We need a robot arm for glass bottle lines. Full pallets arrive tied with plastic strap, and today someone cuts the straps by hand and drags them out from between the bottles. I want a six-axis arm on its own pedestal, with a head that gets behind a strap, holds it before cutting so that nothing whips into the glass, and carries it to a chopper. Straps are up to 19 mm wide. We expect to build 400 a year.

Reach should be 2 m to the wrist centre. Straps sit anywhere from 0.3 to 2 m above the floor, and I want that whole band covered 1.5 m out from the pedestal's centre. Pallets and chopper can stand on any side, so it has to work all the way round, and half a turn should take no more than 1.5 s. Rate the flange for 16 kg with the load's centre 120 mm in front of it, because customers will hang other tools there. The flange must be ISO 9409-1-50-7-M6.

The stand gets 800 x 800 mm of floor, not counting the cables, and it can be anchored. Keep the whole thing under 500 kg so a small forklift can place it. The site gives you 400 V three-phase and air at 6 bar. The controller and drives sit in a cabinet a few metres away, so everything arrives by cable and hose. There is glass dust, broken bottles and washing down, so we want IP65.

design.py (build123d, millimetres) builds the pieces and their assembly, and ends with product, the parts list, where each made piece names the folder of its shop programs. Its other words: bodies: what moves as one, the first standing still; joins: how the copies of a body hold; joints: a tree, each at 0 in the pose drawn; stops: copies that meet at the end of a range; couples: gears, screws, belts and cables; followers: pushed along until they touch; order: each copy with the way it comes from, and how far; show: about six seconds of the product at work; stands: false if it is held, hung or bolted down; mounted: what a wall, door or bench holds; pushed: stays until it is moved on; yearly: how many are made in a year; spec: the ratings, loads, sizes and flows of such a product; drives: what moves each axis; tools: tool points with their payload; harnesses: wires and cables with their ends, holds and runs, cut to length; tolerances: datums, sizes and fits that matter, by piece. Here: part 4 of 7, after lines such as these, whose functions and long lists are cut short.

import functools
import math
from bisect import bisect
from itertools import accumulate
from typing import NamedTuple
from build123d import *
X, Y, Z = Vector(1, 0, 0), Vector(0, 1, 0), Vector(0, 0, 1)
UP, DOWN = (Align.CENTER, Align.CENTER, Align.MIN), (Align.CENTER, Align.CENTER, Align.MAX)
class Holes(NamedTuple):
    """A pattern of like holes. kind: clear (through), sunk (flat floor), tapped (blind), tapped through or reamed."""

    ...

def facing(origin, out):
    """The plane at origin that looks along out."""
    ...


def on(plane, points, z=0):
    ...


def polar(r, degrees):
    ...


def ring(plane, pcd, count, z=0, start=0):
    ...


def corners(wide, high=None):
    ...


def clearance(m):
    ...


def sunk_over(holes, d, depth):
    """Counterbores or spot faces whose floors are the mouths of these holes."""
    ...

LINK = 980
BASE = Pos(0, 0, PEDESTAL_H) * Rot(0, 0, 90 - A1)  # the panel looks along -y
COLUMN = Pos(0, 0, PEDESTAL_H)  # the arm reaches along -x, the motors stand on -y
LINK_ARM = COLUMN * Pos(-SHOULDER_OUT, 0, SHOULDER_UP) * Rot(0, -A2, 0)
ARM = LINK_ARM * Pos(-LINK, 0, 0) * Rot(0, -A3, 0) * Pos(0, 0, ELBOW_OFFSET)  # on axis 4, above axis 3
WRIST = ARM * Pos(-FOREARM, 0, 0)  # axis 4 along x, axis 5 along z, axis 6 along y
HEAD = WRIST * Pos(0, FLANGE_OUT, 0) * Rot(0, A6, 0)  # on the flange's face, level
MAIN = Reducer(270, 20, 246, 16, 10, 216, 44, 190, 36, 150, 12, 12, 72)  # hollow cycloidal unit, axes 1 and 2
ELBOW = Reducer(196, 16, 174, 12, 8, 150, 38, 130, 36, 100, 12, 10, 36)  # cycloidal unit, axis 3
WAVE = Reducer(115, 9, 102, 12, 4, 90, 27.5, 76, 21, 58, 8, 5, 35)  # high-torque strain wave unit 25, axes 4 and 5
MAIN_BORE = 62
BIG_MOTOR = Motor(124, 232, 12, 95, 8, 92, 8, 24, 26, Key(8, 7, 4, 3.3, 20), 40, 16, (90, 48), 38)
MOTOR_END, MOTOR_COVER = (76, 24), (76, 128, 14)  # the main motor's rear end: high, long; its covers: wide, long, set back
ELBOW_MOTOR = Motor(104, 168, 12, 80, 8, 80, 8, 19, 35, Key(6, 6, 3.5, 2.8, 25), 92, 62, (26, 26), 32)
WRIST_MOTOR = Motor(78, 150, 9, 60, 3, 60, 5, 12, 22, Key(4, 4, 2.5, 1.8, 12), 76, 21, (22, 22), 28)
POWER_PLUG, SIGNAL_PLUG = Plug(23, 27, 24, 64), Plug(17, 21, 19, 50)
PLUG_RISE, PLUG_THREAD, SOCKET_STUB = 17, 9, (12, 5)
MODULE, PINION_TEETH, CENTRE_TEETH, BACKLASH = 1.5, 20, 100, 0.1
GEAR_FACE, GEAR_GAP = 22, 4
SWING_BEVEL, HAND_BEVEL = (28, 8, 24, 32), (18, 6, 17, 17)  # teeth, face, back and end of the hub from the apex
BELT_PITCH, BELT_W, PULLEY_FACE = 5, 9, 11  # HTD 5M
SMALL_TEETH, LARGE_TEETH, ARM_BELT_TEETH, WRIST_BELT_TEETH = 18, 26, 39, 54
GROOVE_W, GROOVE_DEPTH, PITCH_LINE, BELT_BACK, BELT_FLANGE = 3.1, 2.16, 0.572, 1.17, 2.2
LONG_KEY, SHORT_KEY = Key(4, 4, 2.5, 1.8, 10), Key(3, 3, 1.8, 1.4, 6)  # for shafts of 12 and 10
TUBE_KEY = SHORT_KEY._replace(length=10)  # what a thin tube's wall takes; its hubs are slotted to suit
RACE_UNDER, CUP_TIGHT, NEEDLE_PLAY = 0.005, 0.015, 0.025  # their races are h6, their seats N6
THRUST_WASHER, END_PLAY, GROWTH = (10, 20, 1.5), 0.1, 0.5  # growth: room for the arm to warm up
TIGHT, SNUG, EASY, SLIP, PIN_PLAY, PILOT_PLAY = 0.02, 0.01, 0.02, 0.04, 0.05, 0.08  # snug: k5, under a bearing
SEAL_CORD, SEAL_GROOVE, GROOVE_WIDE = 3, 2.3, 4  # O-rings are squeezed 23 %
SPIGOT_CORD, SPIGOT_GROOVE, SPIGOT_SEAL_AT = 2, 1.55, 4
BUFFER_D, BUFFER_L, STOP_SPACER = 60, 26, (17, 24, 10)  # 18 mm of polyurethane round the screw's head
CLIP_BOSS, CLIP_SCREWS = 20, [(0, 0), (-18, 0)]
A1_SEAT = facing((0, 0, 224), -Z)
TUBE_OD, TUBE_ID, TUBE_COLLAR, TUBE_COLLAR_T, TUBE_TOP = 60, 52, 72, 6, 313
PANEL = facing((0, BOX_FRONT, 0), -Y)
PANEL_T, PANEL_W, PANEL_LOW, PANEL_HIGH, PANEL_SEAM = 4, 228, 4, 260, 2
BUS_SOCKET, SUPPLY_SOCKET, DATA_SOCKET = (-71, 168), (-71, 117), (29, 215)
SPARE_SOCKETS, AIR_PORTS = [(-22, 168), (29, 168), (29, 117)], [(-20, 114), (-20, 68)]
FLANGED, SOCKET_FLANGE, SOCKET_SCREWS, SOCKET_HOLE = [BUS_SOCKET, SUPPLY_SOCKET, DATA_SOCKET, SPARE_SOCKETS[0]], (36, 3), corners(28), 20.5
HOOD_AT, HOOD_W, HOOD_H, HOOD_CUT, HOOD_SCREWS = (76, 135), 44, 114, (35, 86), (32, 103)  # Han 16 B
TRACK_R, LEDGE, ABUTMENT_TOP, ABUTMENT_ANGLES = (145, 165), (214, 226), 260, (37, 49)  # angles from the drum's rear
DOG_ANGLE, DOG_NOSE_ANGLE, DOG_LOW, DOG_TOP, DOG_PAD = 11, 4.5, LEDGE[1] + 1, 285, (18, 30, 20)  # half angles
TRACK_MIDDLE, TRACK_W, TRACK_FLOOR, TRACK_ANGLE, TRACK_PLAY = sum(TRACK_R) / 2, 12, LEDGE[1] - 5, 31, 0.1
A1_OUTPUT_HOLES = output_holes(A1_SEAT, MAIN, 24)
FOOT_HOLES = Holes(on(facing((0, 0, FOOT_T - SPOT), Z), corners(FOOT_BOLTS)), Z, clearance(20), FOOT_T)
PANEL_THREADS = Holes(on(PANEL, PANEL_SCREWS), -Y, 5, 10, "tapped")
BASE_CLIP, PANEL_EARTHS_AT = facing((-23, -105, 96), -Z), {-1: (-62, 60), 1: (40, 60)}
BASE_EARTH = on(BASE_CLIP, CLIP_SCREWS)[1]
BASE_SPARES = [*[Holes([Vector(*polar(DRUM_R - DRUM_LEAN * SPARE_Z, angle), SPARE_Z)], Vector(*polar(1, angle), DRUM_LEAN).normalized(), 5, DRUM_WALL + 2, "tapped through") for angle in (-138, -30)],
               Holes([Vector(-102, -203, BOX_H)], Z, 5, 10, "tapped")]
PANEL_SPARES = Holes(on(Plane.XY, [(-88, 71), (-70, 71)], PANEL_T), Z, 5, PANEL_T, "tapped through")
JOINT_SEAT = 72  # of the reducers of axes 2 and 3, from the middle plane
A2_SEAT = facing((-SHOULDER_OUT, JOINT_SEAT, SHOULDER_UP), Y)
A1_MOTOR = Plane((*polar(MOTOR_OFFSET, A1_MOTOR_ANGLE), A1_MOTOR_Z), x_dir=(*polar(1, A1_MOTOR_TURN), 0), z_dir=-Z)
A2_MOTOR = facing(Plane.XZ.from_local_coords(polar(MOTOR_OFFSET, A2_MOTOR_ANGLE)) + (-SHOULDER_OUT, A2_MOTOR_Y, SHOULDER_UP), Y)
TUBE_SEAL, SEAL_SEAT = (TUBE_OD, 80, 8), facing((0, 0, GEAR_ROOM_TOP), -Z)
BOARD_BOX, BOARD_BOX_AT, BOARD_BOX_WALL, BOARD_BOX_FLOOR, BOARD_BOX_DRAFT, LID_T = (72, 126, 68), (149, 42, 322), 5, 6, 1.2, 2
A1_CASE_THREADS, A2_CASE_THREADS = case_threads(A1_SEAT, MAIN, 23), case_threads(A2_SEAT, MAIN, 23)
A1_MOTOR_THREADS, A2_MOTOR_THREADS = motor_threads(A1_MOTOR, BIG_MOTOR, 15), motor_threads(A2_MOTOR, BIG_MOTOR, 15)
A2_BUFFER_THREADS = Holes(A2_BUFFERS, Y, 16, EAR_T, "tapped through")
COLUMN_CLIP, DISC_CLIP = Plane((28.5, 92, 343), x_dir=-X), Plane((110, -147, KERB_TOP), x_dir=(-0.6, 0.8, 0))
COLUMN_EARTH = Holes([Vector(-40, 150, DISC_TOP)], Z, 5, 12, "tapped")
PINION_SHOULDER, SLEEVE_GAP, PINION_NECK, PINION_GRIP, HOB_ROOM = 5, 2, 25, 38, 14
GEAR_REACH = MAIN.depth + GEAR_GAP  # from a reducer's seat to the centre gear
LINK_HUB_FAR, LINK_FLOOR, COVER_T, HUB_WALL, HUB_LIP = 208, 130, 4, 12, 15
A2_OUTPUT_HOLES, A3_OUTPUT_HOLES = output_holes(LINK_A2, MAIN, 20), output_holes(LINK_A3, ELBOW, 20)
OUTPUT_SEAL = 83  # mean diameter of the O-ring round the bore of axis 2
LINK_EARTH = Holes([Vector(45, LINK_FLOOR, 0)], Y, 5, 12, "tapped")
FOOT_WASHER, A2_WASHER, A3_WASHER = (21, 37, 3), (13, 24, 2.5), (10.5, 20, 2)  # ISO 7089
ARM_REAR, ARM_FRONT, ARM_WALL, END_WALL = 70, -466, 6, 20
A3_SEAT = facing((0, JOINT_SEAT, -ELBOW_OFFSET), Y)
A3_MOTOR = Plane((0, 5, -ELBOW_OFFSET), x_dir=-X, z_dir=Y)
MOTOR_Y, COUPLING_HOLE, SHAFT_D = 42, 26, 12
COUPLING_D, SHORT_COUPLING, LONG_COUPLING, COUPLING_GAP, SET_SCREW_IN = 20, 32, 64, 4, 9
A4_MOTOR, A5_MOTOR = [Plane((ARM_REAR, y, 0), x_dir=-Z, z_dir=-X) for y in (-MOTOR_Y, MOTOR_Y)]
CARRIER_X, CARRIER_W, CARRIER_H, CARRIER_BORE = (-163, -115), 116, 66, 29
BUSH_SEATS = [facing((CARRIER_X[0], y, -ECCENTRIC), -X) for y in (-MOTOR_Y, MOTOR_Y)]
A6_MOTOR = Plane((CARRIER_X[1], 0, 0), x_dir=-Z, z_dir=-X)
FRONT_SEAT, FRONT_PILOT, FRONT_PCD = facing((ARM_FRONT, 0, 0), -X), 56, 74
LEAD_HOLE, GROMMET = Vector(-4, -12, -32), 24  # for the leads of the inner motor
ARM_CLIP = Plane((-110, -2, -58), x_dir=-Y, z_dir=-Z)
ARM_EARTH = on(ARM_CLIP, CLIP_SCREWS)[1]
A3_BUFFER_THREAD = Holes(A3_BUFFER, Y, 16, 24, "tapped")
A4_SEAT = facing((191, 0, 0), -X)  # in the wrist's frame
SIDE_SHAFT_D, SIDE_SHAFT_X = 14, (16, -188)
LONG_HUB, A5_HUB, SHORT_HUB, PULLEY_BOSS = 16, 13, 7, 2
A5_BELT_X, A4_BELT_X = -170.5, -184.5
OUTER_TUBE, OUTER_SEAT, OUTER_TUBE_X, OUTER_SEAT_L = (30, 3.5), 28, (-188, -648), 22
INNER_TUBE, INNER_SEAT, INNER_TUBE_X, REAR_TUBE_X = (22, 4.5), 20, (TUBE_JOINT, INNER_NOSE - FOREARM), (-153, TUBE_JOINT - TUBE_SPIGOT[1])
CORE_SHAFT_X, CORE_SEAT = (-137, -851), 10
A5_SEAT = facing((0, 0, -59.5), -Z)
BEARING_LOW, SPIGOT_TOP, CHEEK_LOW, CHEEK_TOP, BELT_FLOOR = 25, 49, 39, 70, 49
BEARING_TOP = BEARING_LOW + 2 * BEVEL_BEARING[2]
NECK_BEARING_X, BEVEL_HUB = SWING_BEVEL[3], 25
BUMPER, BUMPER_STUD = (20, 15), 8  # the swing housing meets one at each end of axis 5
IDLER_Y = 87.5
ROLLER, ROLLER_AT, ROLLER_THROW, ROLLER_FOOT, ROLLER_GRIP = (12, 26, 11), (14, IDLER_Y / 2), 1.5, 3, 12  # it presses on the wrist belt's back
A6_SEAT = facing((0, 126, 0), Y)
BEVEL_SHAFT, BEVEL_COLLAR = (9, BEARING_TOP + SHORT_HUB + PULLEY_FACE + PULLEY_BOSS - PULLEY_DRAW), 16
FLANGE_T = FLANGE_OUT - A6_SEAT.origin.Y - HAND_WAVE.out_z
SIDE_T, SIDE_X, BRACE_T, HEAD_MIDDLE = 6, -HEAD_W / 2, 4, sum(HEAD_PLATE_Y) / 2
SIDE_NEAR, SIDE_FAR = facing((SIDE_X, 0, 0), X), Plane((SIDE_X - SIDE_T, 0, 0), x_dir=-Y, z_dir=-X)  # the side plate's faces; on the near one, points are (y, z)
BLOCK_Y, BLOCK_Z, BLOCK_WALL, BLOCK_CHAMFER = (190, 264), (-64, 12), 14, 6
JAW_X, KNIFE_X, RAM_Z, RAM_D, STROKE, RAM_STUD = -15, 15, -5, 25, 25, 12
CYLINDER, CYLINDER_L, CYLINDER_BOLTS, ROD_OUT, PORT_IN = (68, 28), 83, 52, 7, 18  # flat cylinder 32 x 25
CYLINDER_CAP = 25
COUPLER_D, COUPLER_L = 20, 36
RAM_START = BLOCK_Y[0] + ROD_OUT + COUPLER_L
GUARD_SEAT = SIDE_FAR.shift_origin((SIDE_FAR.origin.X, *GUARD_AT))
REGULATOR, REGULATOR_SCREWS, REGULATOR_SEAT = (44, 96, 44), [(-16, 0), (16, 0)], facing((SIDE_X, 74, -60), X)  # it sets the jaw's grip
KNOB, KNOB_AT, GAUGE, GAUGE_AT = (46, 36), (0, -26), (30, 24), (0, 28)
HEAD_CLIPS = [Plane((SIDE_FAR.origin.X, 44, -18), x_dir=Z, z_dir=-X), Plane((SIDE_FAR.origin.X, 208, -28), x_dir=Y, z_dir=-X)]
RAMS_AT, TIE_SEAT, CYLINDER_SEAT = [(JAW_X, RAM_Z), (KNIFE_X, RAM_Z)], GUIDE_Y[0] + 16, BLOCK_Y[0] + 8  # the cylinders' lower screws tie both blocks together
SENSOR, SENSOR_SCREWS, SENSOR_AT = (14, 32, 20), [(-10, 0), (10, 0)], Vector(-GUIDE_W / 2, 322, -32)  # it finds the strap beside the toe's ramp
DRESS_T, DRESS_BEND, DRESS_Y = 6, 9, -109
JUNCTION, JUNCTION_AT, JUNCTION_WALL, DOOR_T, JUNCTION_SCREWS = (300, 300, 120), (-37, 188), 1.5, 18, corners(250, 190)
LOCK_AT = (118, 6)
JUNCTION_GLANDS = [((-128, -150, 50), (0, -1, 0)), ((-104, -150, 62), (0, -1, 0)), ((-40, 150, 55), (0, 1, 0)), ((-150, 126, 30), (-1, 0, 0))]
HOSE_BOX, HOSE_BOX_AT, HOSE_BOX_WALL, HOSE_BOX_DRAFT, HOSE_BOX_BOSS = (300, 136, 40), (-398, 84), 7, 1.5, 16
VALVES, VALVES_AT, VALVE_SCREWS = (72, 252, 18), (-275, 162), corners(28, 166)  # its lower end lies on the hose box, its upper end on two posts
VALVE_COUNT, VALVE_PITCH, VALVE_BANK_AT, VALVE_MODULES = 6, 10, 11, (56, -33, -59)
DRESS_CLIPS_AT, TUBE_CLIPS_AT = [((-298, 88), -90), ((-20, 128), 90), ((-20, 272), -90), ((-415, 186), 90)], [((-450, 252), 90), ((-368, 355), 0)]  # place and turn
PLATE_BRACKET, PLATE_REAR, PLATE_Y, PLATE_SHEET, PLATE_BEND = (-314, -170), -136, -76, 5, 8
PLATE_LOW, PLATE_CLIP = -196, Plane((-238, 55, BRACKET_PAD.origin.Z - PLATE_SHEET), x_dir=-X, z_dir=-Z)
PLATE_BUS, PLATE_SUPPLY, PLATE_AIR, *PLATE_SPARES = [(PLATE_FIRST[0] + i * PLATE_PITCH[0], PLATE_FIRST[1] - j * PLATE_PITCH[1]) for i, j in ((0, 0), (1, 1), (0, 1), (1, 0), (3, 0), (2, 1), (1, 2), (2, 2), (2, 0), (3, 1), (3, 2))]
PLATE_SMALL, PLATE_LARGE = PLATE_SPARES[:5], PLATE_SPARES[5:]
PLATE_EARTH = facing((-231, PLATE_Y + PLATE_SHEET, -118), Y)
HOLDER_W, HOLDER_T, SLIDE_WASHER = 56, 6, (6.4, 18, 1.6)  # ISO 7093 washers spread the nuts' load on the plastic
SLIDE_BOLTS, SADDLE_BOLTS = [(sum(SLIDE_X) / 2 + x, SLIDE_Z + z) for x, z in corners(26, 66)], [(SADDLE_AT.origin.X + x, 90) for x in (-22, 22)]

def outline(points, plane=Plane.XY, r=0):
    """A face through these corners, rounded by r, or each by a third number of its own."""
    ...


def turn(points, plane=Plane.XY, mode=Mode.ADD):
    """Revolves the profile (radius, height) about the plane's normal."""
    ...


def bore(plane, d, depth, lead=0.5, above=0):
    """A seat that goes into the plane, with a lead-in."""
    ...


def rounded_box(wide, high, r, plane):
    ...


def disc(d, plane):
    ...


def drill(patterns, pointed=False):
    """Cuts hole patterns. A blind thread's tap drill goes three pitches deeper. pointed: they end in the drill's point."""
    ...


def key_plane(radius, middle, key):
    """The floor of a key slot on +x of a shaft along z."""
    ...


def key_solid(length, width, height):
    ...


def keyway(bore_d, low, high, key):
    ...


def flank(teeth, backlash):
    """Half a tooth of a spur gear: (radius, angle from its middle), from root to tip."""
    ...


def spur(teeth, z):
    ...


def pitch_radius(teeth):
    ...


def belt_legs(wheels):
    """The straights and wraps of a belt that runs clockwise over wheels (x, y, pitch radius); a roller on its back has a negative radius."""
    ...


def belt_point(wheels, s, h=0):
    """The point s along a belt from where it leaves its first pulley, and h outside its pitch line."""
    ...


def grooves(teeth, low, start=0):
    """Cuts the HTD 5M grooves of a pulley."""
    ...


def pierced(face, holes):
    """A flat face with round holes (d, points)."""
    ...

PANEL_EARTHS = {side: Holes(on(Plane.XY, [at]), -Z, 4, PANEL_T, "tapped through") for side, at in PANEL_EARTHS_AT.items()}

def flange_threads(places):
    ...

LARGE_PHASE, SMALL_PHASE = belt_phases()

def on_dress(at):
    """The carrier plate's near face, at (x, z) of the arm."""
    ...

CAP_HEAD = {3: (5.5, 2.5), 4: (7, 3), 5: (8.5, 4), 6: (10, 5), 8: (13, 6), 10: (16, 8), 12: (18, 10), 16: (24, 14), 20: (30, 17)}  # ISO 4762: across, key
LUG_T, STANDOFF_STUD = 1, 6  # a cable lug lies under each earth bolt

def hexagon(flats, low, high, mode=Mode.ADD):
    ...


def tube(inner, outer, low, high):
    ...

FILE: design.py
def make_earth_stud(m, length):
    with BuildPart() as stud:
        turn([(0, -length), (m / 2 - 0.5, -length), (m / 2, 0.5 - length), (m / 2, 0), (m, 0), (m, 0.15 * m), (0, 0.15 * m)])  # with its toothed washer
        hexagon({4: 7, 5: 8, 8: 13}[m], 0.15 * m, 0.8 * m)
    return stud.part


def make_standoff(m, flats, high):
    with BuildPart() as post:
        hexagon(flats, 0, high)
        Cylinder(m / 2, STANDOFF_STUD, align=DOWN)
        drill([Holes([Vector(0, 0, high)], Z, m, standoff_thread(high))])
    return post.part


def standoff_thread(high):
    return min(high - 1, 12)


def make_nut():
    with BuildPart() as nut:
        hexagon(10, 0, 5.2)
        Cylinder(3, 12, mode=Mode.SUBTRACT)
    return nut.part


def make_oil_plug():
    with BuildPart() as plug:
        turn([(0, -12), (5, -12), (6, -11), (6, 0), (8.5, 0), (8.5, 2.5), (8, 3), (0, 3)])
        hexagon(6, -4, 3, Mode.SUBTRACT)
    return plug.part


def make_stop_spacer():
    return tube(*STOP_SPACER[:2], 0, STOP_SPACER[2])


def make_stop_buffer():
    return tube(STOP_SPACER[1] - 1, BUFFER_D, 0, BUFFER_L)


def make_stop_pad():
    with BuildPart() as pad:
        Box(*DOG_PAD, align=UP)
    return pad.part


def make_wrist_bumper():
    d, high = BUMPER
    with BuildPart() as bumper:
        turn([(0, -BUMPER_STUD), (2.5, -BUMPER_STUD), (3, 0.5 - BUMPER_STUD), (3, 0), (d / 2, 0), (d / 2, high, 2), (0, high)])
    return bumper.part


def make_cable_bush():
    """Split, so that it goes round the bundle, which turns in its lip."""
    r, lip = TUBE_ID / 2 + 0.5, BUSH_LIP / 2
    with BuildPart() as bush:
        turn([(r - 4, -12), (r - 1, -12), (r, -10), (r, -3), (r + 1.5, 0), (TUBE_OD / 2, 0), (TUBE_OD / 2, 2, 1), (lip, 2), (lip, 0.5), (r - 4, 0)])
    return bush.part


# ---- Bought: bearings, seals, gears and belts ----
def race(bearing):
    """The diameter between a ball bearing's rings."""
    return bearing[0] + 0.32 * (bearing[1] - bearing[0])


def bearing_ring(bearing, seat_d, gap, play):
    r, wide, ball = race(bearing) / 2 + gap, bearing[2], 0.12 * bearing[2] + play
    with BuildPart() as part:
        turn([(seat_d / 2, 0), (r, 0), (r, wide / 2 - ball), (r + 1.2, wide / 2 - ball), (r + 1.2, wide / 2 + ball), (r, wide / 2 + ball), (r, wide), (seat_d / 2, wide)])
    return part.part


def make_inner_ring(bearing):
    return bearing_ring(bearing, bearing[0], 0, 0)


def make_outer_ring(bearing):
    return bearing_ring(bearing, bearing[1], 0.3, 0.06)


def make_needle_bearing(sizes):
    return tube(sizes[0] + NEEDLE_PLAY, sizes[1], 0, sizes[2])


def make_roller_hub():
    """A spanner turns it about its screw."""
    top = ROLLER_FOOT + ROLLER[2]
    with BuildPart() as hub:
        add(tube(0, race(ROLLER), 0, ROLLER_FOOT))
        with Locations((0, 0, ROLLER_FOOT)):
            add(bearing_ring(ROLLER, 0, 0, 0))
        hexagon(14, top, top + 4)
        screw = Holes([Vector(ROLLER_THROW, 0, ROLLER_GRIP)], Z, clearance(5), ROLLER_GRIP)
        drill([screw, sunk_over(screw, 9, top + 4 - ROLLER_GRIP)])
    return hub.part


def make_key(key):
    return key_solid(key.length, key.width, key.height)


def make_tube_seal():
    (lip, outside), wide = [d / 2 for d in TUBE_SEAL[:2]], TUBE_SEAL[2]
    with BuildPart() as seal:
        turn([(lip + 1, wide), (outside, wide), (outside, 0), (outside - 2, 0), (outside - 2, wide - 2), (lip + 3, wide - 2), (lip + 3, 1), (lip + 1, 1), (lip, 2.5), (lip + 1, 5)])
    return seal.part


def make_o_ring(bore_d, cord):
    with BuildPart() as ring_seal:
        Torus((bore_d + cord) / 2, cord / 2)
    return ring_seal.part


def make_bevel_gear(sizes, bore_d, key):
    """A straight mitre gear whose apex is the origin; a tooth stands over its keyway."""
    teeth, face, back, end = sizes
    lean, pitch_r, deep = math.sqrt(0.5), MODULE * teeth / 2, 1.25 * MODULE
    apex, small = pitch_r / lean, 1 - face * lean / pitch_r
    half = [(r * math.cos(a) - apex, r * math.sin(a)) for r, a in flank(teeth / lean, BACKLASH)[-4:]]
    profile = [(-deep - 0.3, -half[0][1]), *[(h, -w) for h, w in half], *half[::-1], (-deep - 0.3, half[0][1])]
    ends = [outline([(h * k, w * k) for h, w in profile], Plane((pitch_r * k, 0, pitch_r * k), x_dir=(1, 0, -1), z_dir=(1, 0, 1))) for k in (small, 1)]
    outer, inner = [((pitch_r - deep * lean) * k, (pitch_r + deep * lean) * k) for k in (1.004, small - 0.004)]
    front = back - 5 if end > back else inner[1]
    hub = [(sum(outer) - back, back), *([(BEVEL_HUB / 2, back), (BEVEL_HUB / 2, end)] if end > back else [])]
    with BuildPart() as gear:
        turn(list(dict.fromkeys([(bore_d / 2, front), (inner[0] - (front - inner[1]), front), inner, outer, *hub, (bore_d / 2, end)])))
        with PolarLocations(0, teeth):
            add(Solid.make_loft([end_face.outer_wire() for end_face in ends], ruled=True))
        keyway(bore_d, 0, end, key)
    return gear.part


def make_small_pulley(hub, far_flange):
    """With one flange: beside its hub, or on the far side."""
    r, top, boss = pitch_radius(SMALL_TEETH) - PITCH_LINE, hub + PULLEY_FACE, 7.5
    rim = [(10, hub), (r, hub), (r, top), (r + BELT_FLANGE, top), (r + BELT_FLANGE, top + 1), (boss, top + 1)] if far_flange else [
        (10, hub - 1), (r + BELT_FLANGE, hub - 1), (r + BELT_FLANGE, hub), (r, hub), (r, top), (boss, top)]
    with BuildPart() as pulley:
        turn([(SHAFT_D / 2, 0), (boss, 0), (boss, 1), (10, 1), *rim, (boss, top + PULLEY_BOSS), (SHAFT_D / 2, top + PULLEY_BOSS)])
        grooves(SMALL_TEETH, hub)
        keyway(SHAFT_D, 0, top + PULLEY_BOSS, LONG_KEY)
    return pulley.part


def make_belt(wheels, teeth):
    tooth = [(-1.6, 0), (-1.25, 0.9), (-0.9, 1.55), (0, 2), (0.9, 1.55), (1.25, 0.9), (1.6, 0)]
    pitch = sum(leg[0] for leg in belt_legs(wheels)) / teeth
    inside = [belt_point(wheels, (k + 0.5) * pitch + s, -PITCH_LINE - h) for k in range(teeth) for s, h in tooth]
    back = [belt_point(wheels, k * pitch / 2, BELT_BACK) for k in range(2 * teeth)]
    with BuildPart() as belt:
        extrude(outline(back, Plane.XY.offset(-BELT_W / 2)), BELT_W)
        extrude(outline(inside, Plane.XY.offset(-BELT_W / 2)), BELT_W, mode=Mode.SUBTRACT)
    return belt.part


# ---- Bought: reducers ----
REAR_WALL, RUNNING, SEAL_AT, WAVE_BORE = 6, 0.2, -12, OUTER_TUBE[0] - 2 * OUTER_TUBE[1]
A4_INPUT_END, A5_INPUT_END, A6_INPUT_END = [-43, SWING_BEVEL[3] + A5_SEAT.origin.Z, IDLER_Y + HAND_BEVEL[3] - A6_SEAT.origin.Y]
A5_STUB, A6_STUB = (SHAFT_D, SWING_BEVEL[3] - SWING_BEVEL[2] + 5, LONG_KEY), (CORE_SEAT, HAND_BEVEL[2] - BEVEL_SHAFT[0], SHORT_KEY)


def output_threads(unit):
    return Holes(ring(Plane.XY, unit.out_pcd, unit.out_screws, unit.out_z, 180 / unit.out_screws), Z, unit.out_m, 2.2 * unit.out_m + 3, "tapped through")


def make_reducer_case(unit):
    pilot, nose, inside = (unit.pilot - PILOT_PLAY * (unit in (MAIN, ELBOW))) / 2, unit.pcd / 2 - CAP_HEAD[unit.m][0] / 2 - 1.5, unit.out_d / 2 + RUNNING
    groove = [(pilot, SEAL_AT - 2), (pilot - SEAL_GROOVE, SEAL_AT - 2), (pilot - SEAL_GROOVE, SEAL_AT + 2), (pilot, SEAL_AT + 2)] * (unit in (MAIN, ELBOW))
    with BuildPart() as case:
        turn([(unit.shaft / 2 + RUNNING, -unit.depth), (pilot - 1, -unit.depth), (pilot, 1 - unit.depth), *groove, (pilot, 0), (unit.od / 2, 0), (unit.od / 2, unit.flange), (nose, unit.flange),
              (nose, unit.out_z - 5), (inside, unit.out_z - 5), (inside, REAR_WALL - unit.depth), (unit.shaft / 2 + RUNNING, REAR_WALL - unit.depth)])
        drill([Holes(ring(Plane.XY, unit.pcd, unit.screws, unit.flange, 180 / unit.screws), Z, clearance(unit.m), unit.flange)])
    return case.part


def make_reducer_output(unit, through):
    low, inside, r = REAR_WALL - unit.depth + RUNNING, unit.shaft / 2 + RUNNING, (unit.out_d - PILOT_PLAY * (unit in (MAIN, ELBOW))) / 2
    with BuildPart() as output:
        turn([(inside, low), (r, low), (r, unit.out_z - 0.5), (r - 0.5, unit.out_z), (through / 2, unit.out_z), (through / 2, unit.out_z - 5), (inside, unit.out_z - 5)])
        drill([output_threads(unit)])
    return output.part


def input_shaft(unit, end, bore_d=0):
    return tube(bore_d, unit.shaft, end, unit.out_z - 5 - RUNNING)


def make_centre_gear():
    with BuildPart() as gear:
        add(input_shaft(MAIN, -GEAR_REACH))
        extrude(spur(CENTRE_TEETH, -GEAR_REACH - GEAR_FACE), GEAR_FACE)
        Cylinder(MAIN_BORE / 2, 200, mode=Mode.SUBTRACT)
    return gear.part


def make_elbow_input():
    end = A3_MOTOR.origin.Y + ELBOW_MOTOR.spigot + 3 - JOINT_SEAT
    deep = ELBOW_MOTOR.stub - ELBOW_MOTOR.spigot - 3 + GROWTH
    with BuildPart() as sleeve:
        add(input_shaft(ELBOW, end))
        bore(facing((0, 0, end), -Z), ELBOW_MOTOR.shaft + SLIP, deep)
        keyway(ELBOW_MOTOR.shaft, end, end + deep, ELBOW_MOTOR.key)
    return sleeve.part


def make_hollow_generator():
    with BuildPart() as generator:
        add(input_shaft(WAVE, A4_INPUT_END, WAVE_BORE))
        bore(facing((0, 0, A4_INPUT_END), -Z), OUTER_SEAT, OUTER_SEAT_L + GROWTH)
        keyway(OUTER_SEAT, A4_INPUT_END, A4_INPUT_END + OUTER_SEAT_L, TUBE_KEY)
    return generator.part


def make_stub_generator(unit, end, stub):
    """A wave generator with a keyed stub for a bevel gear."""
    d, length, key = stub
    with BuildPart() as generator:
        add(input_shaft(unit, max(end, -unit.depth - 6)))
        add(tube(0, d - SLIP, end - length, 0))
        with Locations(key_plane(d / 2, end - length / 2, key)):
            add(make_key(key))
    return generator.part


# ---- Bought: servo motors with brake and resolver ----
def motor_section(motor, z, inset):
    """Square, with its corners relieved for the screws."""
    side, notch = motor.side / 2 - inset, motor.bolts / 2 - CAP_HEAD[motor.m][0] / 2 - 2
    quarter = [(side, notch - 2, 2), (notch, notch, motor.m), (notch - 2, side, 2)]
    return outline([(i * x, j * y, r) for i, j in ((1, 1), (-1, 1), (-1, -1), (1, -1)) for x, y, r in quarter[:: i * j]], Plane.XY.offset(z))


def motor_inside(motor):
    """Bore of the stator, then where rotor, brake and resolver begin and end."""
    return 0.52 * motor.side, *[-motor.length * share for share in (0.14, 0.64, 0.68, 0.84, 0.87, 0.96)]


def motor_sockets(motor, swivel=0):
    """The seats of the power and the signal socket; the plugs point along their x."""
    way = Vector(0, *polar(1, 90 - swivel))
    return [Plane((motor.side / 2, side * motor.apart / 2, back - motor.length), x_dir=way, z_dir=X) for side, back in zip((-1, 1), motor.sockets)]


def socket_threads(motor):
    return Holes([seat.origin for seat in motor_sockets(motor)], X, SOCKET_STUB[0], SOCKET_STUB[1] + 2, "tapped through", 1)


def make_motor_case(motor):
    room, front, *_, rear = motor_inside(motor)
    pilot, cap, end, shaft = motor.pilot / 2, motor.cap / 2, -motor.length, motor.shaft / 2 + RUNNING
    low, high, floor = SPIGOT_SEAL_AT - 0.7 * SPIGOT_CORD, SPIGOT_SEAL_AT + 0.7 * SPIGOT_CORD, pilot - SPIGOT_GROOVE
    groove = [(pilot, low), (floor, low), (floor, high), (pilot, high)] * (motor in (BIG_MOTOR, ELBOW_MOTOR))  # these run against oil
    with BuildPart() as case:
        extrude(rounded_box(motor.side, motor.side, motor.side / 14, Plane.XY), -motor.flange)
        extrude(motor_section(motor, 0, 1.2), end)
        extrude(motor_section(motor, 0.5 * end, 0), 0.42 * end)
        extrude(motor_section(motor, 0.93 * end, 0), 0.07 * end)
        turn([(0.7 * pilot, 0), (pilot, 0), *groove, (pilot, motor.spigot - 0.5), (pilot - 0.5, motor.spigot), (0.7 * pilot, motor.spigot)])
        turn([(0, end), (cap, end), (cap - 1, end - motor.cap_length, 4), (0, end - motor.cap_length)])
        if motor is BIG_MOTOR:  # its oblong rear end, and a raised cover over the brake on two of its sides
            (end_high, end_long), (cover_wide, cover_long, cover_back) = MOTOR_END, MOTOR_COVER
            for way in (Y, -Y):
                for level, reach in ((end_high / 2, end + cover_back), (motor.side / 2 - 10, -motor.flange - 6)):
                    extrude(rounded_box(2 * motor.side, reach - end, 0, facing(way * level + Z * (end + reach) / 2, way)), motor.side, way, mode=Mode.SUBTRACT)
                extrude(rounded_box(cover_wide, cover_long, 6, facing(way * end_high / 2 + Z * (end + cover_back + cover_long / 2 - 1), way)), (motor.side - end_high) / 2, way, taper=5)
            extrude(rounded_box(motor.side + 1, end_high + 1, 5, Plane.XY.offset(end)), end_long)
        if motor is ELBOW_MOTOR:  # its cap has twelve facets, and a ring in the middle
            with BuildPart(mode=Mode.SUBTRACT):
                add(tube(0, motor.cap + 2, end - motor.cap_length, end - 14))
                extrude(outline([polar(cap - 0.5, 30 * k + 15) for k in range(12)], Plane.XY.offset(end)), -motor.cap_length, mode=Mode.SUBTRACT)
            add(tube(22, 28, end - motor.cap_length - 1.5, end - motor.cap_length))
        turn([(0, 0), (shaft, 0), (shaft, front + 1), (room / 2, front + 1), (room / 2, rear), (0, rear)], mode=Mode.SUBTRACT)
        drill([Holes(on(Plane.XY, corners(motor.bolts)), Z, clearance(motor.m), motor.flange), socket_threads(motor)])
    return case.part


SHAFT_THREAD = Holes([Vector(0, 0, BIG_MOTOR.stub)], Z, 6, 16, "tapped through")


def make_motor_rotor(motor):
    room, front, back, *_, rear = motor_inside(motor)
    r, core = motor.shaft / 2, room / 2 - 0.5
    with BuildPart() as rotor:
        turn([(0, rear + 1), (r, rear + 1), (r, back), (core, back), (core, front), (r, front), (r, motor.stub - 0.5), (r - 0.5, motor.stub), (0, motor.stub)])
        with Locations(key_plane(r, motor.stub / 2 + 1, motor.key)):
            add(make_key(motor.key))
        if motor is BIG_MOTOR:
            drill([SHAFT_THREAD])
    return rotor.part


def make_motor_brake(motor):
    room, _, _, front, back, *_ = motor_inside(motor)
    return tube(motor.shaft + 1, room, back, front)


def make_motor_resolver(motor):
    room, *_, front, back = motor_inside(motor)
    return tube(motor.shaft + 1, 0.7 * room, back, front)


# ---- Bought: connectors, glands and clips ----
PANEL_THREAD, PANEL_FLANGE, PANEL_BACK = 20, 12, 10
HOOD_BASE, HOOD_DEEP, HOOD_OUTLET = 28, 60, Plane((0, -HOOD_H / 2 + 10, 62), x_dir=X, z_dir=-Y)
SOCKET_THREADS = Holes(on(Plane.XY, corners(*HOOD_SCREWS)), -Z, 4, 4, "tapped through")
FITTING_L, THROTTLE_L, PORT_THREAD = 20, 44, 9.73  # G1/8
LARGE_FLANGE = 30
SMALL_GLAND, BOX_GLAND, CONDUIT_GLAND = (16, 5.6, 24), (32, 5, 30), (50, 39, 36)  # thread, bore, height
TRUNK_CLIP, CONDUIT_CLIP, BRANCH_CLIP, HEAD_CLIP, CLIP_BAND, CLIP_FOOT = 25, 39, 17, 18, 2, 3
BUSH_LIP = 26
BOX_INLETS = [polar(8, angle) for angle in (60, 0, 300, 120, 180, 240)] + [(0, 0)]  # holes in the insert of the resolver box's gland
HOSE_HOLE, LEAD_HOLES = [(0, 19)], [(-4, 7), (5, 5)]  # in the rubber bushes: place and bore


def make_angled_socket(plug):
    with BuildPart() as socket:
        turn([(0, -SOCKET_STUB[1]), (SOCKET_STUB[0] / 2, -SOCKET_STUB[1]), (SOCKET_STUB[0] / 2, 0), (plug.d / 2, 0), (plug.d / 2, 3), (plug.d / 2 - 2, 4), (plug.d / 2 - 2, PLUG_RISE), (0, PLUG_RISE)])
        turn([(0, 1 - plug.d / 2), (plug.d / 2 - 1, 1 - plug.d / 2, 5), (plug.d / 2 - 1, plug.reach), (plug.m / 2, plug.reach), (plug.m / 2, plug.reach + PLUG_THREAD), (0, plug.reach + PLUG_THREAD)], facing((0, 0, PLUG_RISE), X))
    return socket.part


def make_plug(plug):
    r, end = plug.d / 2, plug.length
    with BuildPart() as part:
        turn([(0, PLUG_THREAD + 2), (plug.m / 2, PLUG_THREAD + 2), (plug.m / 2, 0), (r, 0), (r, 0.3 * end), (r - 1.5, 0.3 * end), (r - 1.5, 0.36 * end), (r - 0.5, 0.36 * end), (r - 0.5, 0.78 * end), (r - 3, 0.78 * end), (r - 3, end, 2), (0, end)])
        hexagon(plug.d - 4, 0.81 * end, 0.94 * end)
    return part.part


def make_panel_socket():
    with BuildPart() as socket:
        add(tube(0, PANEL_THREAD, -PANEL_BACK, PANEL_FLANGE))
        add(tube(0, SIGNAL_PLUG.m, 0, PANEL_FLANGE + PLUG_THREAD))
        hexagon(27, 0, 5)
    return socket.part


def make_flange_socket():
    side, thick = SOCKET_FLANGE
    with BuildPart() as socket:
        add(tube(0, PANEL_THREAD, -PANEL_BACK, PANEL_FLANGE))
        add(tube(0, SIGNAL_PLUG.m, 0, PANEL_FLANGE + PLUG_THREAD))
        extrude(pierced(rounded_box(side, side, 4, Plane.XY), [(clearance(3), SOCKET_SCREWS)]), thick, Z)
    return socket.part


def make_socket_cap():
    with BuildPart() as cap:
        turn([(0, PLUG_THREAD + 2), (SIGNAL_PLUG.m / 2, PLUG_THREAD + 2), (SIGNAL_PLUG.m / 2, 0), (12, 0), (12, 14, 2), (3, 14), (3, 16), (0, 16)])
    return cap.part


def make_large_socket():
    with BuildPart() as socket:
        turn([(0, -PANEL_BACK), (PANEL_THREAD / 2, -PANEL_BACK), (PANEL_THREAD / 2, 0), (13, 0), (13, 12), (14.5, 12), (14.5, LARGE_FLANGE - 4, 1), (POWER_PLUG.m / 2, LARGE_FLANGE - 4), (POWER_PLUG.m / 2, LARGE_FLANGE + PLUG_THREAD), (0, LARGE_FLANGE + PLUG_THREAD)])
        hexagon(30, 0, 6)
    return socket.part


def make_large_cap():
    with BuildPart() as cap:
        turn([(0, PLUG_THREAD), (POWER_PLUG.m / 2, PLUG_THREAD), (POWER_PLUG.m / 2, 0), (17, 0), (17, 20, 2), (12, 20), (12, 26, 2), (3, 26), (3, 29), (0, 29)])
        with Locations((0, 0, 3)), PolarLocations(18, 12):
            Cylinder(2, 14, align=UP, mode=Mode.SUBTRACT)
    return cap.part


def make_blanking_plug():
    with BuildPart() as plug:
        turn([(0, -6), (PANEL_THREAD / 2, -6), (PANEL_THREAD / 2, 0), (17, 0), (17, 4, 1.5), (12, 4), (11, 2.5), (0, 2.5)])
    return plug.part


def make_bulkhead_fitting():
    with BuildPart() as fitting:
        turn([(0, -PANEL_BACK), (PANEL_THREAD / 2, -PANEL_BACK), (PANEL_THREAD / 2, 0), (8, 0), (8, 18), (6, 18), (6, 20), (8.5, 20), (8.5, 23), (0, 23)])
        hexagon(24, 0, 6)
        Cylinder(4, 60, mode=Mode.SUBTRACT)
    return fitting.part


def make_air_plug():
    with BuildPart() as plug:
        turn([(0, -16), (3.5, -16), (4, -15.5), (4, 0), (5, 0), (5, 12, 1), (0, 12)])
    return plug.part


def make_motor_socket():
    with BuildPart() as housing:  # Han 16 B
        extrude(rounded_box(HOOD_W, HOOD_H, 4, Plane.XY), 4)
        extrude(rounded_box(HOOD_W, HOOD_H - 22, 5, Plane.XY), HOOD_BASE)
        extrude(rounded_box(HOOD_CUT[0] - 2, HOOD_CUT[1] - 2, 3, Plane.XY), -PANEL_BACK)
        lever = [(26, 12, 4), (38, 12, 4), (HOOD_H / 2 + 2, 46, 3), (HOOD_H / 2 - 6, 52, 3), (26, 30, 4)]  # it locks the hood
        extrude([outline(lever, Plane.YZ.offset(x)) for x in (-HOOD_W / 2 - 2, HOOD_W / 2)], 2, X)
        extrude(disc(7, facing((0, HOOD_H / 2 - 4.5, 45), X)), HOOD_W / 2, both=True)
        drill([SOCKET_THREADS])
    return housing.part


def make_motor_hood():
    half, top = HOOD_H / 2 - 10, HOOD_BASE + HOOD_DEEP
    with BuildPart() as hood:  # Han 16 B, side entry
        extrude(outline([(-half, HOOD_BASE, 0), (half, HOOD_BASE, 0), (half, top, 26), (-half, top, 6)], Plane.YZ), HOOD_W / 2, both=True)
        fillet([e for e in hood.edges() if abs(e.center().X) > HOOD_W / 2 - 1 and e.center().Z > HOOD_BASE + 1], 4)
        turn([(0, 0), (19, 0), (19, 8), (15, 8), (15, 14), (18, 14), (18, 32, 6), (0, 32)], HOOD_OUTLET)
    return hood.part


def make_gland(m, bore_d, reach):
    with BuildPart() as gland:
        turn([(0, -8), (m / 2, -8), (m / 2, 0), (m / 2 + 0.5, 0), (m / 2 + 0.5, 8), (m / 2 + 2.5, 8), (m / 2 + 2.5, reach, 3), (0, reach)])
        hexagon(m + 4, 0, 5)
        Cylinder(bore_d / 2, 100, mode=Mode.SUBTRACT)
    return gland.part


def make_box_gland():
    """Its insert seals and grips each cable by itself."""
    m, bore_d, reach = BOX_GLAND
    with BuildPart() as gland:
        add(make_gland(*BOX_GLAND))
        drill([Holes(on(Plane.XY, BOX_INLETS[:-1], reach), Z, bore_d, reach + 8)])
    return gland.part


def make_gland_nut(m):
    with BuildPart() as nut:
        hexagon(m + 7, -4, 0)
        Cylinder(m / 2, 10, mode=Mode.SUBTRACT)
    return nut.part


def make_grommet(holes):
    """Its hole squeezes the rubber by an eighth."""
    r = GROMMET / 2 + (GROMMET - max(d for _, d in holes)) / 16
    with BuildPart() as bush:
        turn([(0, -9), (GROMMET / 2 - 0.5, -9), (r, -7), (r, 0), (GROMMET / 2 + 2, 0), (GROMMET / 2 + 2, 2, 0.8), (0, 2)])
        drill([Holes([Vector(0, y, 2)], Z, d, 11) for y, d in holes])
    return bush.part


def clip_centre(d, tier=0):
    return Vector(d / 2 + 9, 0, d / 2 + CLIP_BAND + tier * (d + CLIP_BAND))


def clip_foot(reach, half, screws):
    """A clamp that a joint tugs at has two screws."""
    heel = CLIP_SCREWS[screws - 1][0] - 7.5
    extrude(pierced(outline([(heel, -half, 5), (reach, -half, 0), (reach, half, 0), (heel, half, 5)]), [(clearance(5), CLIP_SCREWS[:screws])]), CLIP_FOOT, Z)


def make_p_clip(d, screws=1, tiers=1):
    centres = [clip_centre(d, tier) for tier in range(tiers)]
    with BuildPart() as clip:
        clip_foot(centres[0].X, 7.5, screws)
        extrude([disc(d + 2 * CLIP_BAND - 0.2, facing(centre, Y)) for centre in centres], 7.5, both=True)
        extrude([disc(d, facing(centre, Y)) for centre in centres], 8, both=True, mode=Mode.SUBTRACT)
    return clip.part


ELBOW_CLIP_TILT = 15  # it lifts the conduit's loop toward the arm
ELBOW_CLIP_RING = facing(clip_centre(CONDUIT_CLIP) + Z * 1.5, Y.rotate(Axis.X, -ELBOW_CLIP_TILT))


def make_elbow_clip():
    with BuildPart() as clip:
        clip_foot(ELBOW_CLIP_RING.origin.X, 7.5, 2)
        extrude(disc(CONDUIT_CLIP + 2 * CLIP_BAND - 0.2, ELBOW_CLIP_RING), 7.5, both=True)
        extrude(disc(CONDUIT_CLIP, ELBOW_CLIP_RING), 20, both=True, mode=Mode.SUBTRACT)
    return clip.part


# ---- Bought: the dress and the head's cylinders ----
JUNCTION_FLOOR, LOCK_LUG, MODULE_AT, IO_MODULE = 4, JUNCTION[2] - DOOR_T - 12, (20, 0), (70, 190, 56)
IO_LUG = 5
IO_SCREWS = [(0, -IO_MODULE[1] / 2 - 7), (0, IO_MODULE[1] / 2 + 7)]
JUNCTION_THREADS = [Holes([Vector(*LOCK_AT, LOCK_LUG + 10)], Z, 8, 10, "tapped through"), Holes(on(Plane((*MODULE_AT, JUNCTION_FLOOR)), IO_SCREWS), Z, 3, JUNCTION_FLOOR, "tapped through"),
                    *[Holes([Vector(at)], Vector(out), 16, JUNCTION_WALL, "tapped through", 1.5) for at, out in JUNCTION_GLANDS]]
VALVE_H, VALVE_PORTS, VALVE_INLET = 28, [(-VALVES[0] / 2, y, VALVES[2] / 2) for y in (108, 94, 70, 56)], (0, -VALVES[1] / 2, VALVES[2] / 2)
VALVE_END, END_BLOCK, VALVE_CONNECTOR = 30, (58, 26), (32, 30)  # the length of both ends; wide and high of each
VALVE_LEAD_AT = (18, VALVES[1] / 2, VALVES[2] + VALVE_CONNECTOR[1] / 2)
END_BLOCK_AT, VALVE_CONNECTOR_AT = (4, (VALVE_END - VALVES[1]) / 2), (VALVE_LEAD_AT[0], (VALVES[1] - VALVE_END) / 2)
VALVE_GRIP, MODULE_SCREWS, END_SCREW_IN = VALVE_H - 8, (-8.5, 8.5), 5
BANK_SCREWS = [(0, VALVE_BANK_AT + (k - (VALVE_COUNT - 1) / 2) * VALVE_PITCH) for k in range(VALVE_COUNT)]
END_SCREWS = [(x + side * (wide / 2 - END_SCREW_IN), y) for (x, y), (wide, _) in ((END_BLOCK_AT, END_BLOCK), (VALVE_CONNECTOR_AT, VALVE_CONNECTOR)) for side in (-1, 1)]
VALVE_THREADS = Holes(on(Plane.XY, BANK_SCREWS + [(0, y + off) for y in VALVE_MODULES for off in MODULE_SCREWS] + END_SCREWS, VALVES[2]), Z, 3, 8, "tapped through")
CYLINDER_PORTS = [facing((CYLINDER[0] / 2, 0, z), X) for z in (PORT_IN, CYLINDER_L - PORT_IN)]
CYLINDER_THREADS = [Holes([Vector(way * CYLINDER_BOLTS / 2, 0, CYLINDER_L) for way in (-1, 1)], Z, 6, 12.5, "tapped through"), Holes([port.origin for port in CYLINDER_PORTS], X, PORT_THREAD, 7.5, "tapped through", 0.907)]
REGULATOR_PORTS = [(REGULATOR[0] / 2, y, JAW_X - SIDE_X + z) for y, z in ((-42, 11), (-32, 0))]  # in and out
GAUGE_THREAD = Holes([Vector(*GAUGE_AT, REGULATOR[2])], Z, PORT_THREAD, 7.5, "tapped through", 0.907)
ROD_THREAD = Holes([Vector(0, 0, CYLINDER_L + ROD_OUT)], Z, 8, 14, "tapped through")


def make_junction_box():
    wide, high, deep = JUNCTION
    with BuildPart() as box:
        extrude(rounded_box(wide, high, 3, Plane.XY), deep - DOOR_T)
        extrude(rounded_box(wide - 2 * JUNCTION_WALL, high - 2 * JUNCTION_WALL, 1.5, Plane.XY.offset(JUNCTION_FLOOR)), deep, mode=Mode.SUBTRACT)
        extrude(rounded_box(wide - 2 * LOCK_AT[0] - 21, 24, 0, Plane((wide / 4 + LOCK_AT[0] / 2 - 6, LOCK_AT[1], LOCK_LUG))), 10)
        drill([*JUNCTION_THREADS, Holes(on(Plane.XY, JUNCTION_SCREWS, JUNCTION_FLOOR), Z, clearance(6), JUNCTION_FLOOR)])
    return box.part


def make_junction_door():
    """It is sold with hinges and a foamed-in gasket."""
    wide, high, deep = JUNCTION
    with BuildPart() as door:
        extrude(rounded_box(wide - 1, high - 1, 4, Plane.XY.offset(deep)), -DOOR_T)
        fillet(door.edges().group_by(Axis.Z)[-1], 2.5)
        extrude(rounded_box(wide - 1 - 2 * JUNCTION_WALL, high - 1 - 2 * JUNCTION_WALL, 2.5, Plane.XY.offset(deep - JUNCTION_WALL)), -DOOR_T, mode=Mode.SUBTRACT)
        extrude(rounded_box(28, 48, 4, Plane((*LOCK_AT, deep))), 5)
        drill([Holes([Vector(*LOCK_AT, deep + 5)], Z, 9, 8)])
    return door.part


def make_door_latch():
    with BuildPart() as latch:
        turn([(0, LOCK_LUG + 1 - JUNCTION[2] - 5), (4, LOCK_LUG + 1 - JUNCTION[2] - 5), (4, 0), (10, 0), (10, 4, 1), (7, 4), (7, 1), (2.5, 1), (2.5, 4), (0, 4)])
    return latch.part


def make_io_module():
    with BuildPart() as module:
        extrude(rounded_box(*IO_MODULE[:2], 2, Plane.XY), IO_MODULE[2])
        extrude(rounded_box(20, IO_MODULE[1] + 28, 4, Plane.XY), IO_LUG)
        drill([Holes(on(Plane.XY, IO_SCREWS, IO_LUG), Z, clearance(3), IO_LUG)])
    return module.part


def make_valve_manifold():
    with BuildPart() as manifold:
        extrude(rounded_box(*VALVES[:2], 3, Plane.XY), VALVES[2])
        drill([Holes(on(Plane.XY, VALVE_SCREWS, VALVES[2]), Z, clearance(5), VALVES[2]), Holes([Vector(p) for p in VALVE_PORTS], -X, 6, 15), Holes([Vector(VALVE_INLET)], -Y, 8, 17), VALVE_THREADS])
    return manifold.part


def make_valve_module():
    with BuildPart() as module:
        extrude(rounded_box(VALVES[0], 24, 2, Plane.XY), VALVE_GRIP)
        with GridLocations(17, 0, 4, 1):
            Cylinder(6.5, VALVE_H, align=UP)  # capped ports
            with Locations((0, 0, VALVE_H)):
                Cylinder(4, 2, align=DOWN, mode=Mode.SUBTRACT)
        drill([Holes(on(Plane.XY, [(0, y) for y in MODULE_SCREWS], VALVE_GRIP), Z, clearance(3), VALVE_GRIP)])
    return module.part


def make_valve_end(wide, high):
    holes = Holes(on(Plane.XY, [(side * (wide / 2 - END_SCREW_IN), 0) for side in (-1, 1)], VALVE_GRIP), Z, clearance(3), VALVE_GRIP)
    with BuildPart() as block:
        extrude(rounded_box(wide, VALVE_END, 3, Plane.XY), high)
        fillet(block.edges().group_by(Axis.Z)[-1], 2)
        extrude(rounded_box(2, VALVE_END, 0, Plane((wide / 6, 0, high))), -3, mode=Mode.SUBTRACT)
        drill([holes, sunk_over(holes, 6, high - VALVE_GRIP)])
    return block.part

def make_solenoid_valves():
    with BuildPart() as valves:
        Box(VALVES[0] - 4, VALVE_COUNT * VALVE_PITCH - 4, 4, align=UP)
        with GridLocations(0, VALVE_PITCH, 1, VALVE_COUNT):
            Box(VALVES[0], VALVE_PITCH - 1, VALVE_GRIP, align=UP)
        with GridLocations(VALVES[0] - 20, VALVE_PITCH, 2, VALVE_COUNT):
            Box(17, VALVE_PITCH - 2, VALVE_H, align=UP)  # solenoids
        with GridLocations(22, VALVE_PITCH, 2, VALVE_COUNT):
            Cylinder(3, VALVE_H - 4, align=UP)  # hand overrides
        with GridLocations(0, VALVE_PITCH, 1, VALVE_COUNT):
            Cylinder(clearance(3) / 2, VALVE_H, align=UP, mode=Mode.SUBTRACT)
    return valves.part


def make_cylinder_body():
    (high, wide), cap = CYLINDER, CYLINDER_CAP
    with BuildPart() as barrel:
        for z, less, long in ((0, 0, cap), (0, 1, CYLINDER_L), (CYLINDER_L - cap, 0, cap)):
            extrude(rounded_box(high - less, wide - less, 4, Plane.XY.offset(z)), long)
        with Locations([(x, y, cap) for x, y in corners(high / 2, wide)]):
            Box(5, 8, CYLINDER_L - 2 * cap, align=UP, mode=Mode.SUBTRACT)  # grooves for switches
        drill([*CYLINDER_THREADS, Holes([Vector(0, 0, CYLINDER_L)], Z, 12.2, CYLINDER_L - cap)])
    return barrel.part


def make_cylinder_rod():
    with BuildPart() as rod:
        add(tube(0, 12, CYLINDER_CAP, CYLINDER_L + ROD_OUT))
        drill([ROD_THREAD])
    return rod.part


COUPLER_THREAD = Holes([Vector(0, 0, COUPLER_L)], Z, 8, RAM_STUD + 2, "tapped through")


def make_rod_coupler():
    with BuildPart() as coupler:
        turn([(0, -RAM_STUD), (3.2, -RAM_STUD), (4, 0.8 - RAM_STUD), (4, 5), (COUPLER_D / 2, 5, 1), (COUPLER_D / 2, 22, 1), (0, 22)])
        hexagon(13, 0, COUPLER_L)
        drill([COUPLER_THREAD])
    return coupler.part


def make_push_in_fitting(long):
    """A long one has a one-way throttle in it, with a knurled screw."""
    with BuildPart() as fitting:
        turn([(0, -6), (PORT_THREAD / 2, -6), (PORT_THREAD / 2, 0), (6.2, 0), (6.2, long - 4), (4.5, long - 4), (4.5, long - 2), (6.2, long - 2), (6.2, long), (0, long)])
        hexagon(14, 0, 6)
        if long > FITTING_L:
            turn([(0, 8), (8, 8, 1), (8, 26, 1), (0, 26)])
            turn([(0, 0), (4, 0), (4, 14), (6, 14), (6, 21, 1), (0, 21)], facing((0, 0, 17), X))
        drill([Holes([Vector(0, 0, long)], Z, 6.2, 15), Holes([Vector(0, 0, long)], Z, 4, long + 6)])
    return fitting.part


def make_regulator():
    (wide, long, high), (d, rise) = REGULATOR, KNOB
    with BuildPart() as regulator:
        extrude(rounded_box(wide, long, 5, Plane.XY), high)
        turn([(0, 0), (d / 2 - 5, 0), (d / 2 - 5, 8), (d / 2, 8), (d / 2 - 1, rise, 4), (0, rise)], Plane((*KNOB_AT, high)))
        with Locations((*KNOB_AT, high + 14)), PolarLocations(d / 2 + 1, 12):
            Cylinder(2.8, rise, align=UP, mode=Mode.SUBTRACT)
        drill([Holes(on(Plane.XY, REGULATOR_SCREWS, high), Z, clearance(4), high), Holes([Vector(p) for p in REGULATOR_PORTS], X, 6.2, 15), GAUGE_THREAD])
    return regulator.part


def make_pressure_gauge():
    r, high = GAUGE[0] / 2, GAUGE[1]
    with BuildPart() as gauge:
        turn([(0, -6), (PORT_THREAD / 2, -6), (PORT_THREAD / 2, 8), (r, 8, 2), (r, high), (r - 2, high), (r - 2, high - 2), (0, high - 2)])
        hexagon(12, 0, 8)
        extrude(outline([(-1, -3), (1, -3), (7, 8)], Plane.XY.offset(high - 2)), 0.8)  # pointer
    return gauge.part


def make_strap_sensor():
    with BuildPart() as sensor:
        extrude(rounded_box(*SENSOR[1:], 2, Plane.XY), SENSOR[0])
        drill([Holes(on(Plane.XY, SENSOR_SCREWS, SENSOR[0]), Z, clearance(3), SENSOR[0])])
    return sensor.part


# ---- Where each copy stands ----
class Screws(NamedTuple):
    standard: str
    m: int
    length: int
    places: list


def seats(frame, holes, grip=0):
    """The places of what stands on these holes, with grip mm of work between."""
    return [frame * facing(p + holes.out * grip, holes.out).location for p in holes.at]


def screws(frame, holes, grip, length, standard="ISO4762"):
    m = max(size for size in CAP_HEAD if size <= holes.d)
    return Screws(standard, m, length, seats(frame, holes, grip))


def spots(frame, points, z=0):
    return [frame * Pos(x, y, z) for x, y in points]


def aimed(origin, along, key):
    return Plane(origin, x_dir=key, z_dir=along).location


def key_on(shaft_place, sizes, k):
    return shaft_place * key_plane(*sizes.keys[k]).location


def meshing(seat, motor):
    """Pinion and centre gear of a main axis, turned so that a tooth meets a gap."""
    way = seat.origin - motor.origin
    way -= seat.z_dir * way.dot(seat.z_dir)
    return COLUMN * aimed(motor.origin, motor.z_dir, way), COLUMN * aimed(seat.origin, seat.z_dir, -way) * Rot(0, 0, 180 / CENTRE_TEETH)


def plug_on(socket, plug):
    return socket * facing((plug.reach, 0, PLUG_RISE), X).location


def sockets_of(place, motor, swivel=0):
    return [place * seat.location for seat in motor_sockets(motor, swivel)]


def as_holes(place_2d, z, m):
    return Holes(on(Plane.XY, place_2d, z), Z, m, 0)


FRONT, PLATE_FRONT = BASE * PANEL.location * Pos(0, 0, PANEL_T), ARM * facing((0, PLATE_Y, 0), -Y).location
REDUCERS = [COLUMN * A1_SEAT.location, COLUMN * A2_SEAT.location, ARM * A3_SEAT.location, WRIST * A4_SEAT.location, WRIST * A5_SEAT.location, WRIST * A6_SEAT.location]
MOTORS = [COLUMN * A1_MOTOR.location, COLUMN * A2_MOTOR.location, *[ARM * seat.location for seat in (A3_MOTOR, A4_MOTOR, A5_MOTOR, A6_MOTOR)]]
(A1_PINION, A1_GEAR), (A2_PINION, A2_GEAR) = meshing(A1_SEAT, A1_MOTOR), meshing(A2_SEAT, A2_MOTOR)
ARM_BELTS = [ARM * aimed((A4_BELT_X, 0, 0), -X, -Y), ARM * aimed((A5_BELT_X, 0, 0), -X, Y)]
KEYS_DOWN = [down + (SMALL_PHASE - down) % (360 / SMALL_TEETH) for down in (-100, 80)]
SIDE_LINES = [belt * Pos(MOTOR_Y, 0, x) * Rot(0, 0, key) for belt, x, key in zip(ARM_BELTS, (A4_BELT_X, A5_BELT_X), KEYS_DOWN)]  # z runs forward from the elbow
CORE_LINE = ARM * aimed((0, 0, 0), -X, Z)
A6_LINE = CORE_LINE * Rot(0, 0, 180)
COUPLINGS = [*[line * Pos(0, 0, COUPLING_GAP - ARM_REAR) for line in SIDE_LINES], A6_LINE * Pos(0, 0, COUPLING_GAP - CARRIER_X[1])]
SIDE_SHAFTS = [line * Pos(0, 0, -SIDE_SHAFT_X[0]) for line in SIDE_LINES]
A4_TUBE, A5_TUBE, REAR_TUBE = [CORE_LINE * Pos(0, 0, -ends[0]) for ends in (OUTER_TUBE_X, INNER_TUBE_X, REAR_TUBE_X)]
A6_SHAFT, BUSHES = A6_LINE * Pos(0, 0, -CORE_SHAFT_X[0]), [ARM * aimed(seat.origin, -X, Z) for seat in BUSH_SEATS]
NECK_LINE, CROSS_LINE, IDLER_LINE, NOSE_LINE = WRIST * aimed((0, 0, 0), X, Z), WRIST * Rot(0, 0, 90), WRIST * Pos(0, IDLER_Y, 0), WRIST * aimed((0, IDLER_Y, 0), Y, Z)
SPINDLES, A5_TURN = [CROSS_LINE, IDLER_LINE], Rot(0, 0, 180 / SWING_BEVEL[0])
PULLEY_ENDS = [at * Pos(0, 0, start + hub + PULLEY_FACE + PULLEY_BOSS) for at, start, hub in zip(SIDE_LINES + SPINDLES, [-CARRIER_X[0]] * 2 + [BEARING_TOP] * 2, (LONG_HUB, A5_HUB, SHORT_HUB, SHORT_HUB))]
ROLLER_HUB = WRIST * Pos(*ROLLER_AT, BELT_FLOOR) * Rot(0, 0, 90)
DOG_ENDS = [Plane((*polar(TRACK_MIDDLE, 90 + s * DOG_ANGLE), (DOG_LOW + ABUTMENT_TOP) / 2), x_dir=(*polar(1, 90 + s * DOG_ANGLE), 0), z_dir=(*polar(1, 90 + s * (90 + DOG_ANGLE)), 0)) for s in (-1, 1)]
FOREARM_TUBE, ADAPTER = ARM * FRONT_SEAT.location, REDUCERS[3] * Pos(0, 0, WAVE.out_z)
FLANGE = HEAD * facing((0, -FLANGE_T, 0), Y).location
CYLINDERS = [HEAD * aimed((x, BLOCK_Y[0] - CYLINDER_L, z), Y, -Z) for x, z in RAMS_AT]
RAMS = [HEAD * aimed((x, RAM_START, z), Y, Z) for x, z in RAMS_AT]
HOOD, GUARD, AIR_REGULATOR = [HEAD * seat.location for seat in (SIDE_NEAR, GUARD_SEAT, REGULATOR_SEAT)]
HOLDER_CHEEK = ARM * facing((0, -HOLDER_W / 2, 0), -Y).location
SLIDE_SEATS = [at * Rot(180, 0, 0) for at in spots(HOLDER_CHEEK, SLIDE_BOLTS, -HOLDER_W)]
RESOLVER_BOX, PLATE_BACK = COLUMN * Pos(*BOARD_BOX_AT), DRESS_Y + DRESS_T
JUNCTION_BOX, VALVE_POSTS, HOSE_CASE = [ARM * on_dress(at).location for at in (JUNCTION_AT, VALVES_AT, HOSE_BOX_AT)]
VALVE_TERMINAL = VALVE_POSTS * Pos(0, 0, HOSE_BOX[2])
LINK_COVERS = [LINK_ARM * facing((x, LINK_HUB_FAR, 0), Y).location for x in (0, -LINK)]
MOTOR_SOCKET, SENSOR_SEAT = FRONT * Pos(*HOOD_AT), HEAD * facing(SENSOR_AT, -X).location
SOCKETS = [sockets_of(MOTORS[0], BIG_MOTOR), sockets_of(MOTORS[1], BIG_MOTOR, 70), sockets_of(MOTORS[2], ELBOW_MOTOR, -15), sockets_of(MOTORS[3], WRIST_MOTOR, 8), sockets_of(MOTORS[4], WRIST_MOTOR, 16)]
POWER_SOCKETS, SIGNAL_SOCKETS = zip(*SOCKETS)
LIVE_SOCKETS = spots(FRONT, [BUS_SOCKET, SUPPLY_SOCKET, DATA_SOCKET]) + spots(PLATE_FRONT, [PLATE_BUS, PLATE_SUPPLY])
SPARES = spots(FRONT, SPARE_SOCKETS) + spots(PLATE_FRONT, PLATE_SMALL)
CAST_CLIPS = [BASE * BASE_CLIP.location, COLUMN * COLUMN_CLIP.location, ARM * ARM_CLIP.location, COLUMN * DISC_CLIP.location]
SHEET_CLIPS = [ARM * PLATE_CLIP.location, *[ARM * facing((x, PLATE_BACK, z), Y).location * Rot(0, 0, turn_by) for (x, z), turn_by in DRESS_CLIPS_AT],
               *[HEAD * seat.location for seat in HEAD_CLIPS], *[ARM * on_dress(at).location * Rot(0, 0, turn_by) for at, turn_by in TUBE_CLIPS_AT]]
CLAMPS_BY_TWO = [CAST_CLIPS[1], *SHEET_CLIPS[:6]]
SECOND_SCREWS = [at * Pos(*CLIP_SCREWS[1]) for at in CLAMPS_BY_TWO]
STOPS = seats(COLUMN, A2_BUFFER_THREADS) + seats(ARM, A3_BUFFER_THREAD)
EARTH_POINTS = [BASE * facing(BASE_EARTH, -Z).location, *seats(COLUMN, COLUMN_EARTH), *seats(LINK_ARM, LINK_EARTH), ARM * facing(ARM_EARTH, -Z).location,
                *[seats(BASE * PANEL.location, PANEL_EARTHS[side])[0] for side in (1, -1)], ARM * PLATE_EARTH.location]
O_RINGS = {"Main O-ring": (MAIN.pilot - 2 * SEAL_CORD, SEAL_CORD), "Elbow O-ring": (ELBOW.pilot - 2 * SEAL_CORD, SEAL_CORD), "Collar O-ring": (TUBE_COLLAR - GROOVE_WIDE - SEAL_CORD, SEAL_CORD),
           "Output O-ring": (OUTPUT_SEAL - SEAL_CORD, SEAL_CORD), "Main motor O-ring": (BIG_MOTOR.pilot - 2 * SPIGOT_CORD, SPIGOT_CORD), "Elbow motor O-ring": (ELBOW_MOTOR.pilot - 2 * SPIGOT_CORD, SPIGOT_CORD)}

SCREWS = {
    "Foot bolt": screws(BASE, FOOT_HOLES, FOOT_WASHER[2], 50),
    "Panel screw": screws(BASE, PANEL_THREADS, PANEL_T, 12, "ISO7380"),
    "Motor socket screw": screws(MOTOR_SOCKET, SOCKET_THREADS, PANEL_T, 8, "ISO7380"),
    "Flange socket screw": screws(BASE * PANEL.location, flange_threads(FLANGED), SOCKET_FLANGE[1], 8, "ISO7380"),
    "Blanking screw": Screws("ISO7380", 5, 8, [at for holes in BASE_SPARES for at in seats(BASE, holes)] + seats(BASE * PANEL.location, PANEL_SPARES)),
    "A1 case screw": screws(COLUMN, A1_CASE_THREADS, MAIN.flange, 40),
    "A1 output screw": screws(BASE, A1_OUTPUT_HOLES, 0, 45),
    "A1 motor screw": screws(COLUMN, A1_MOTOR_THREADS, BIG_MOTOR.flange, 25),
    "A2 case screw": screws(COLUMN, A2_CASE_THREADS, MAIN.flange, 40),
    "A2 output screw": screws(LINK_ARM, A2_OUTPUT_HOLES, A2_WASHER[2], 45),
    "A2 motor screw": screws(COLUMN, A2_MOTOR_THREADS, BIG_MOTOR.flange, 25),
    "Pinion screw, thread lock": Screws("ISO4762", 6, 45, [at * Pos(0, 0, BIG_MOTOR.stub + PINION_GRIP - 6) for at in (A1_PINION, A2_PINION)]),
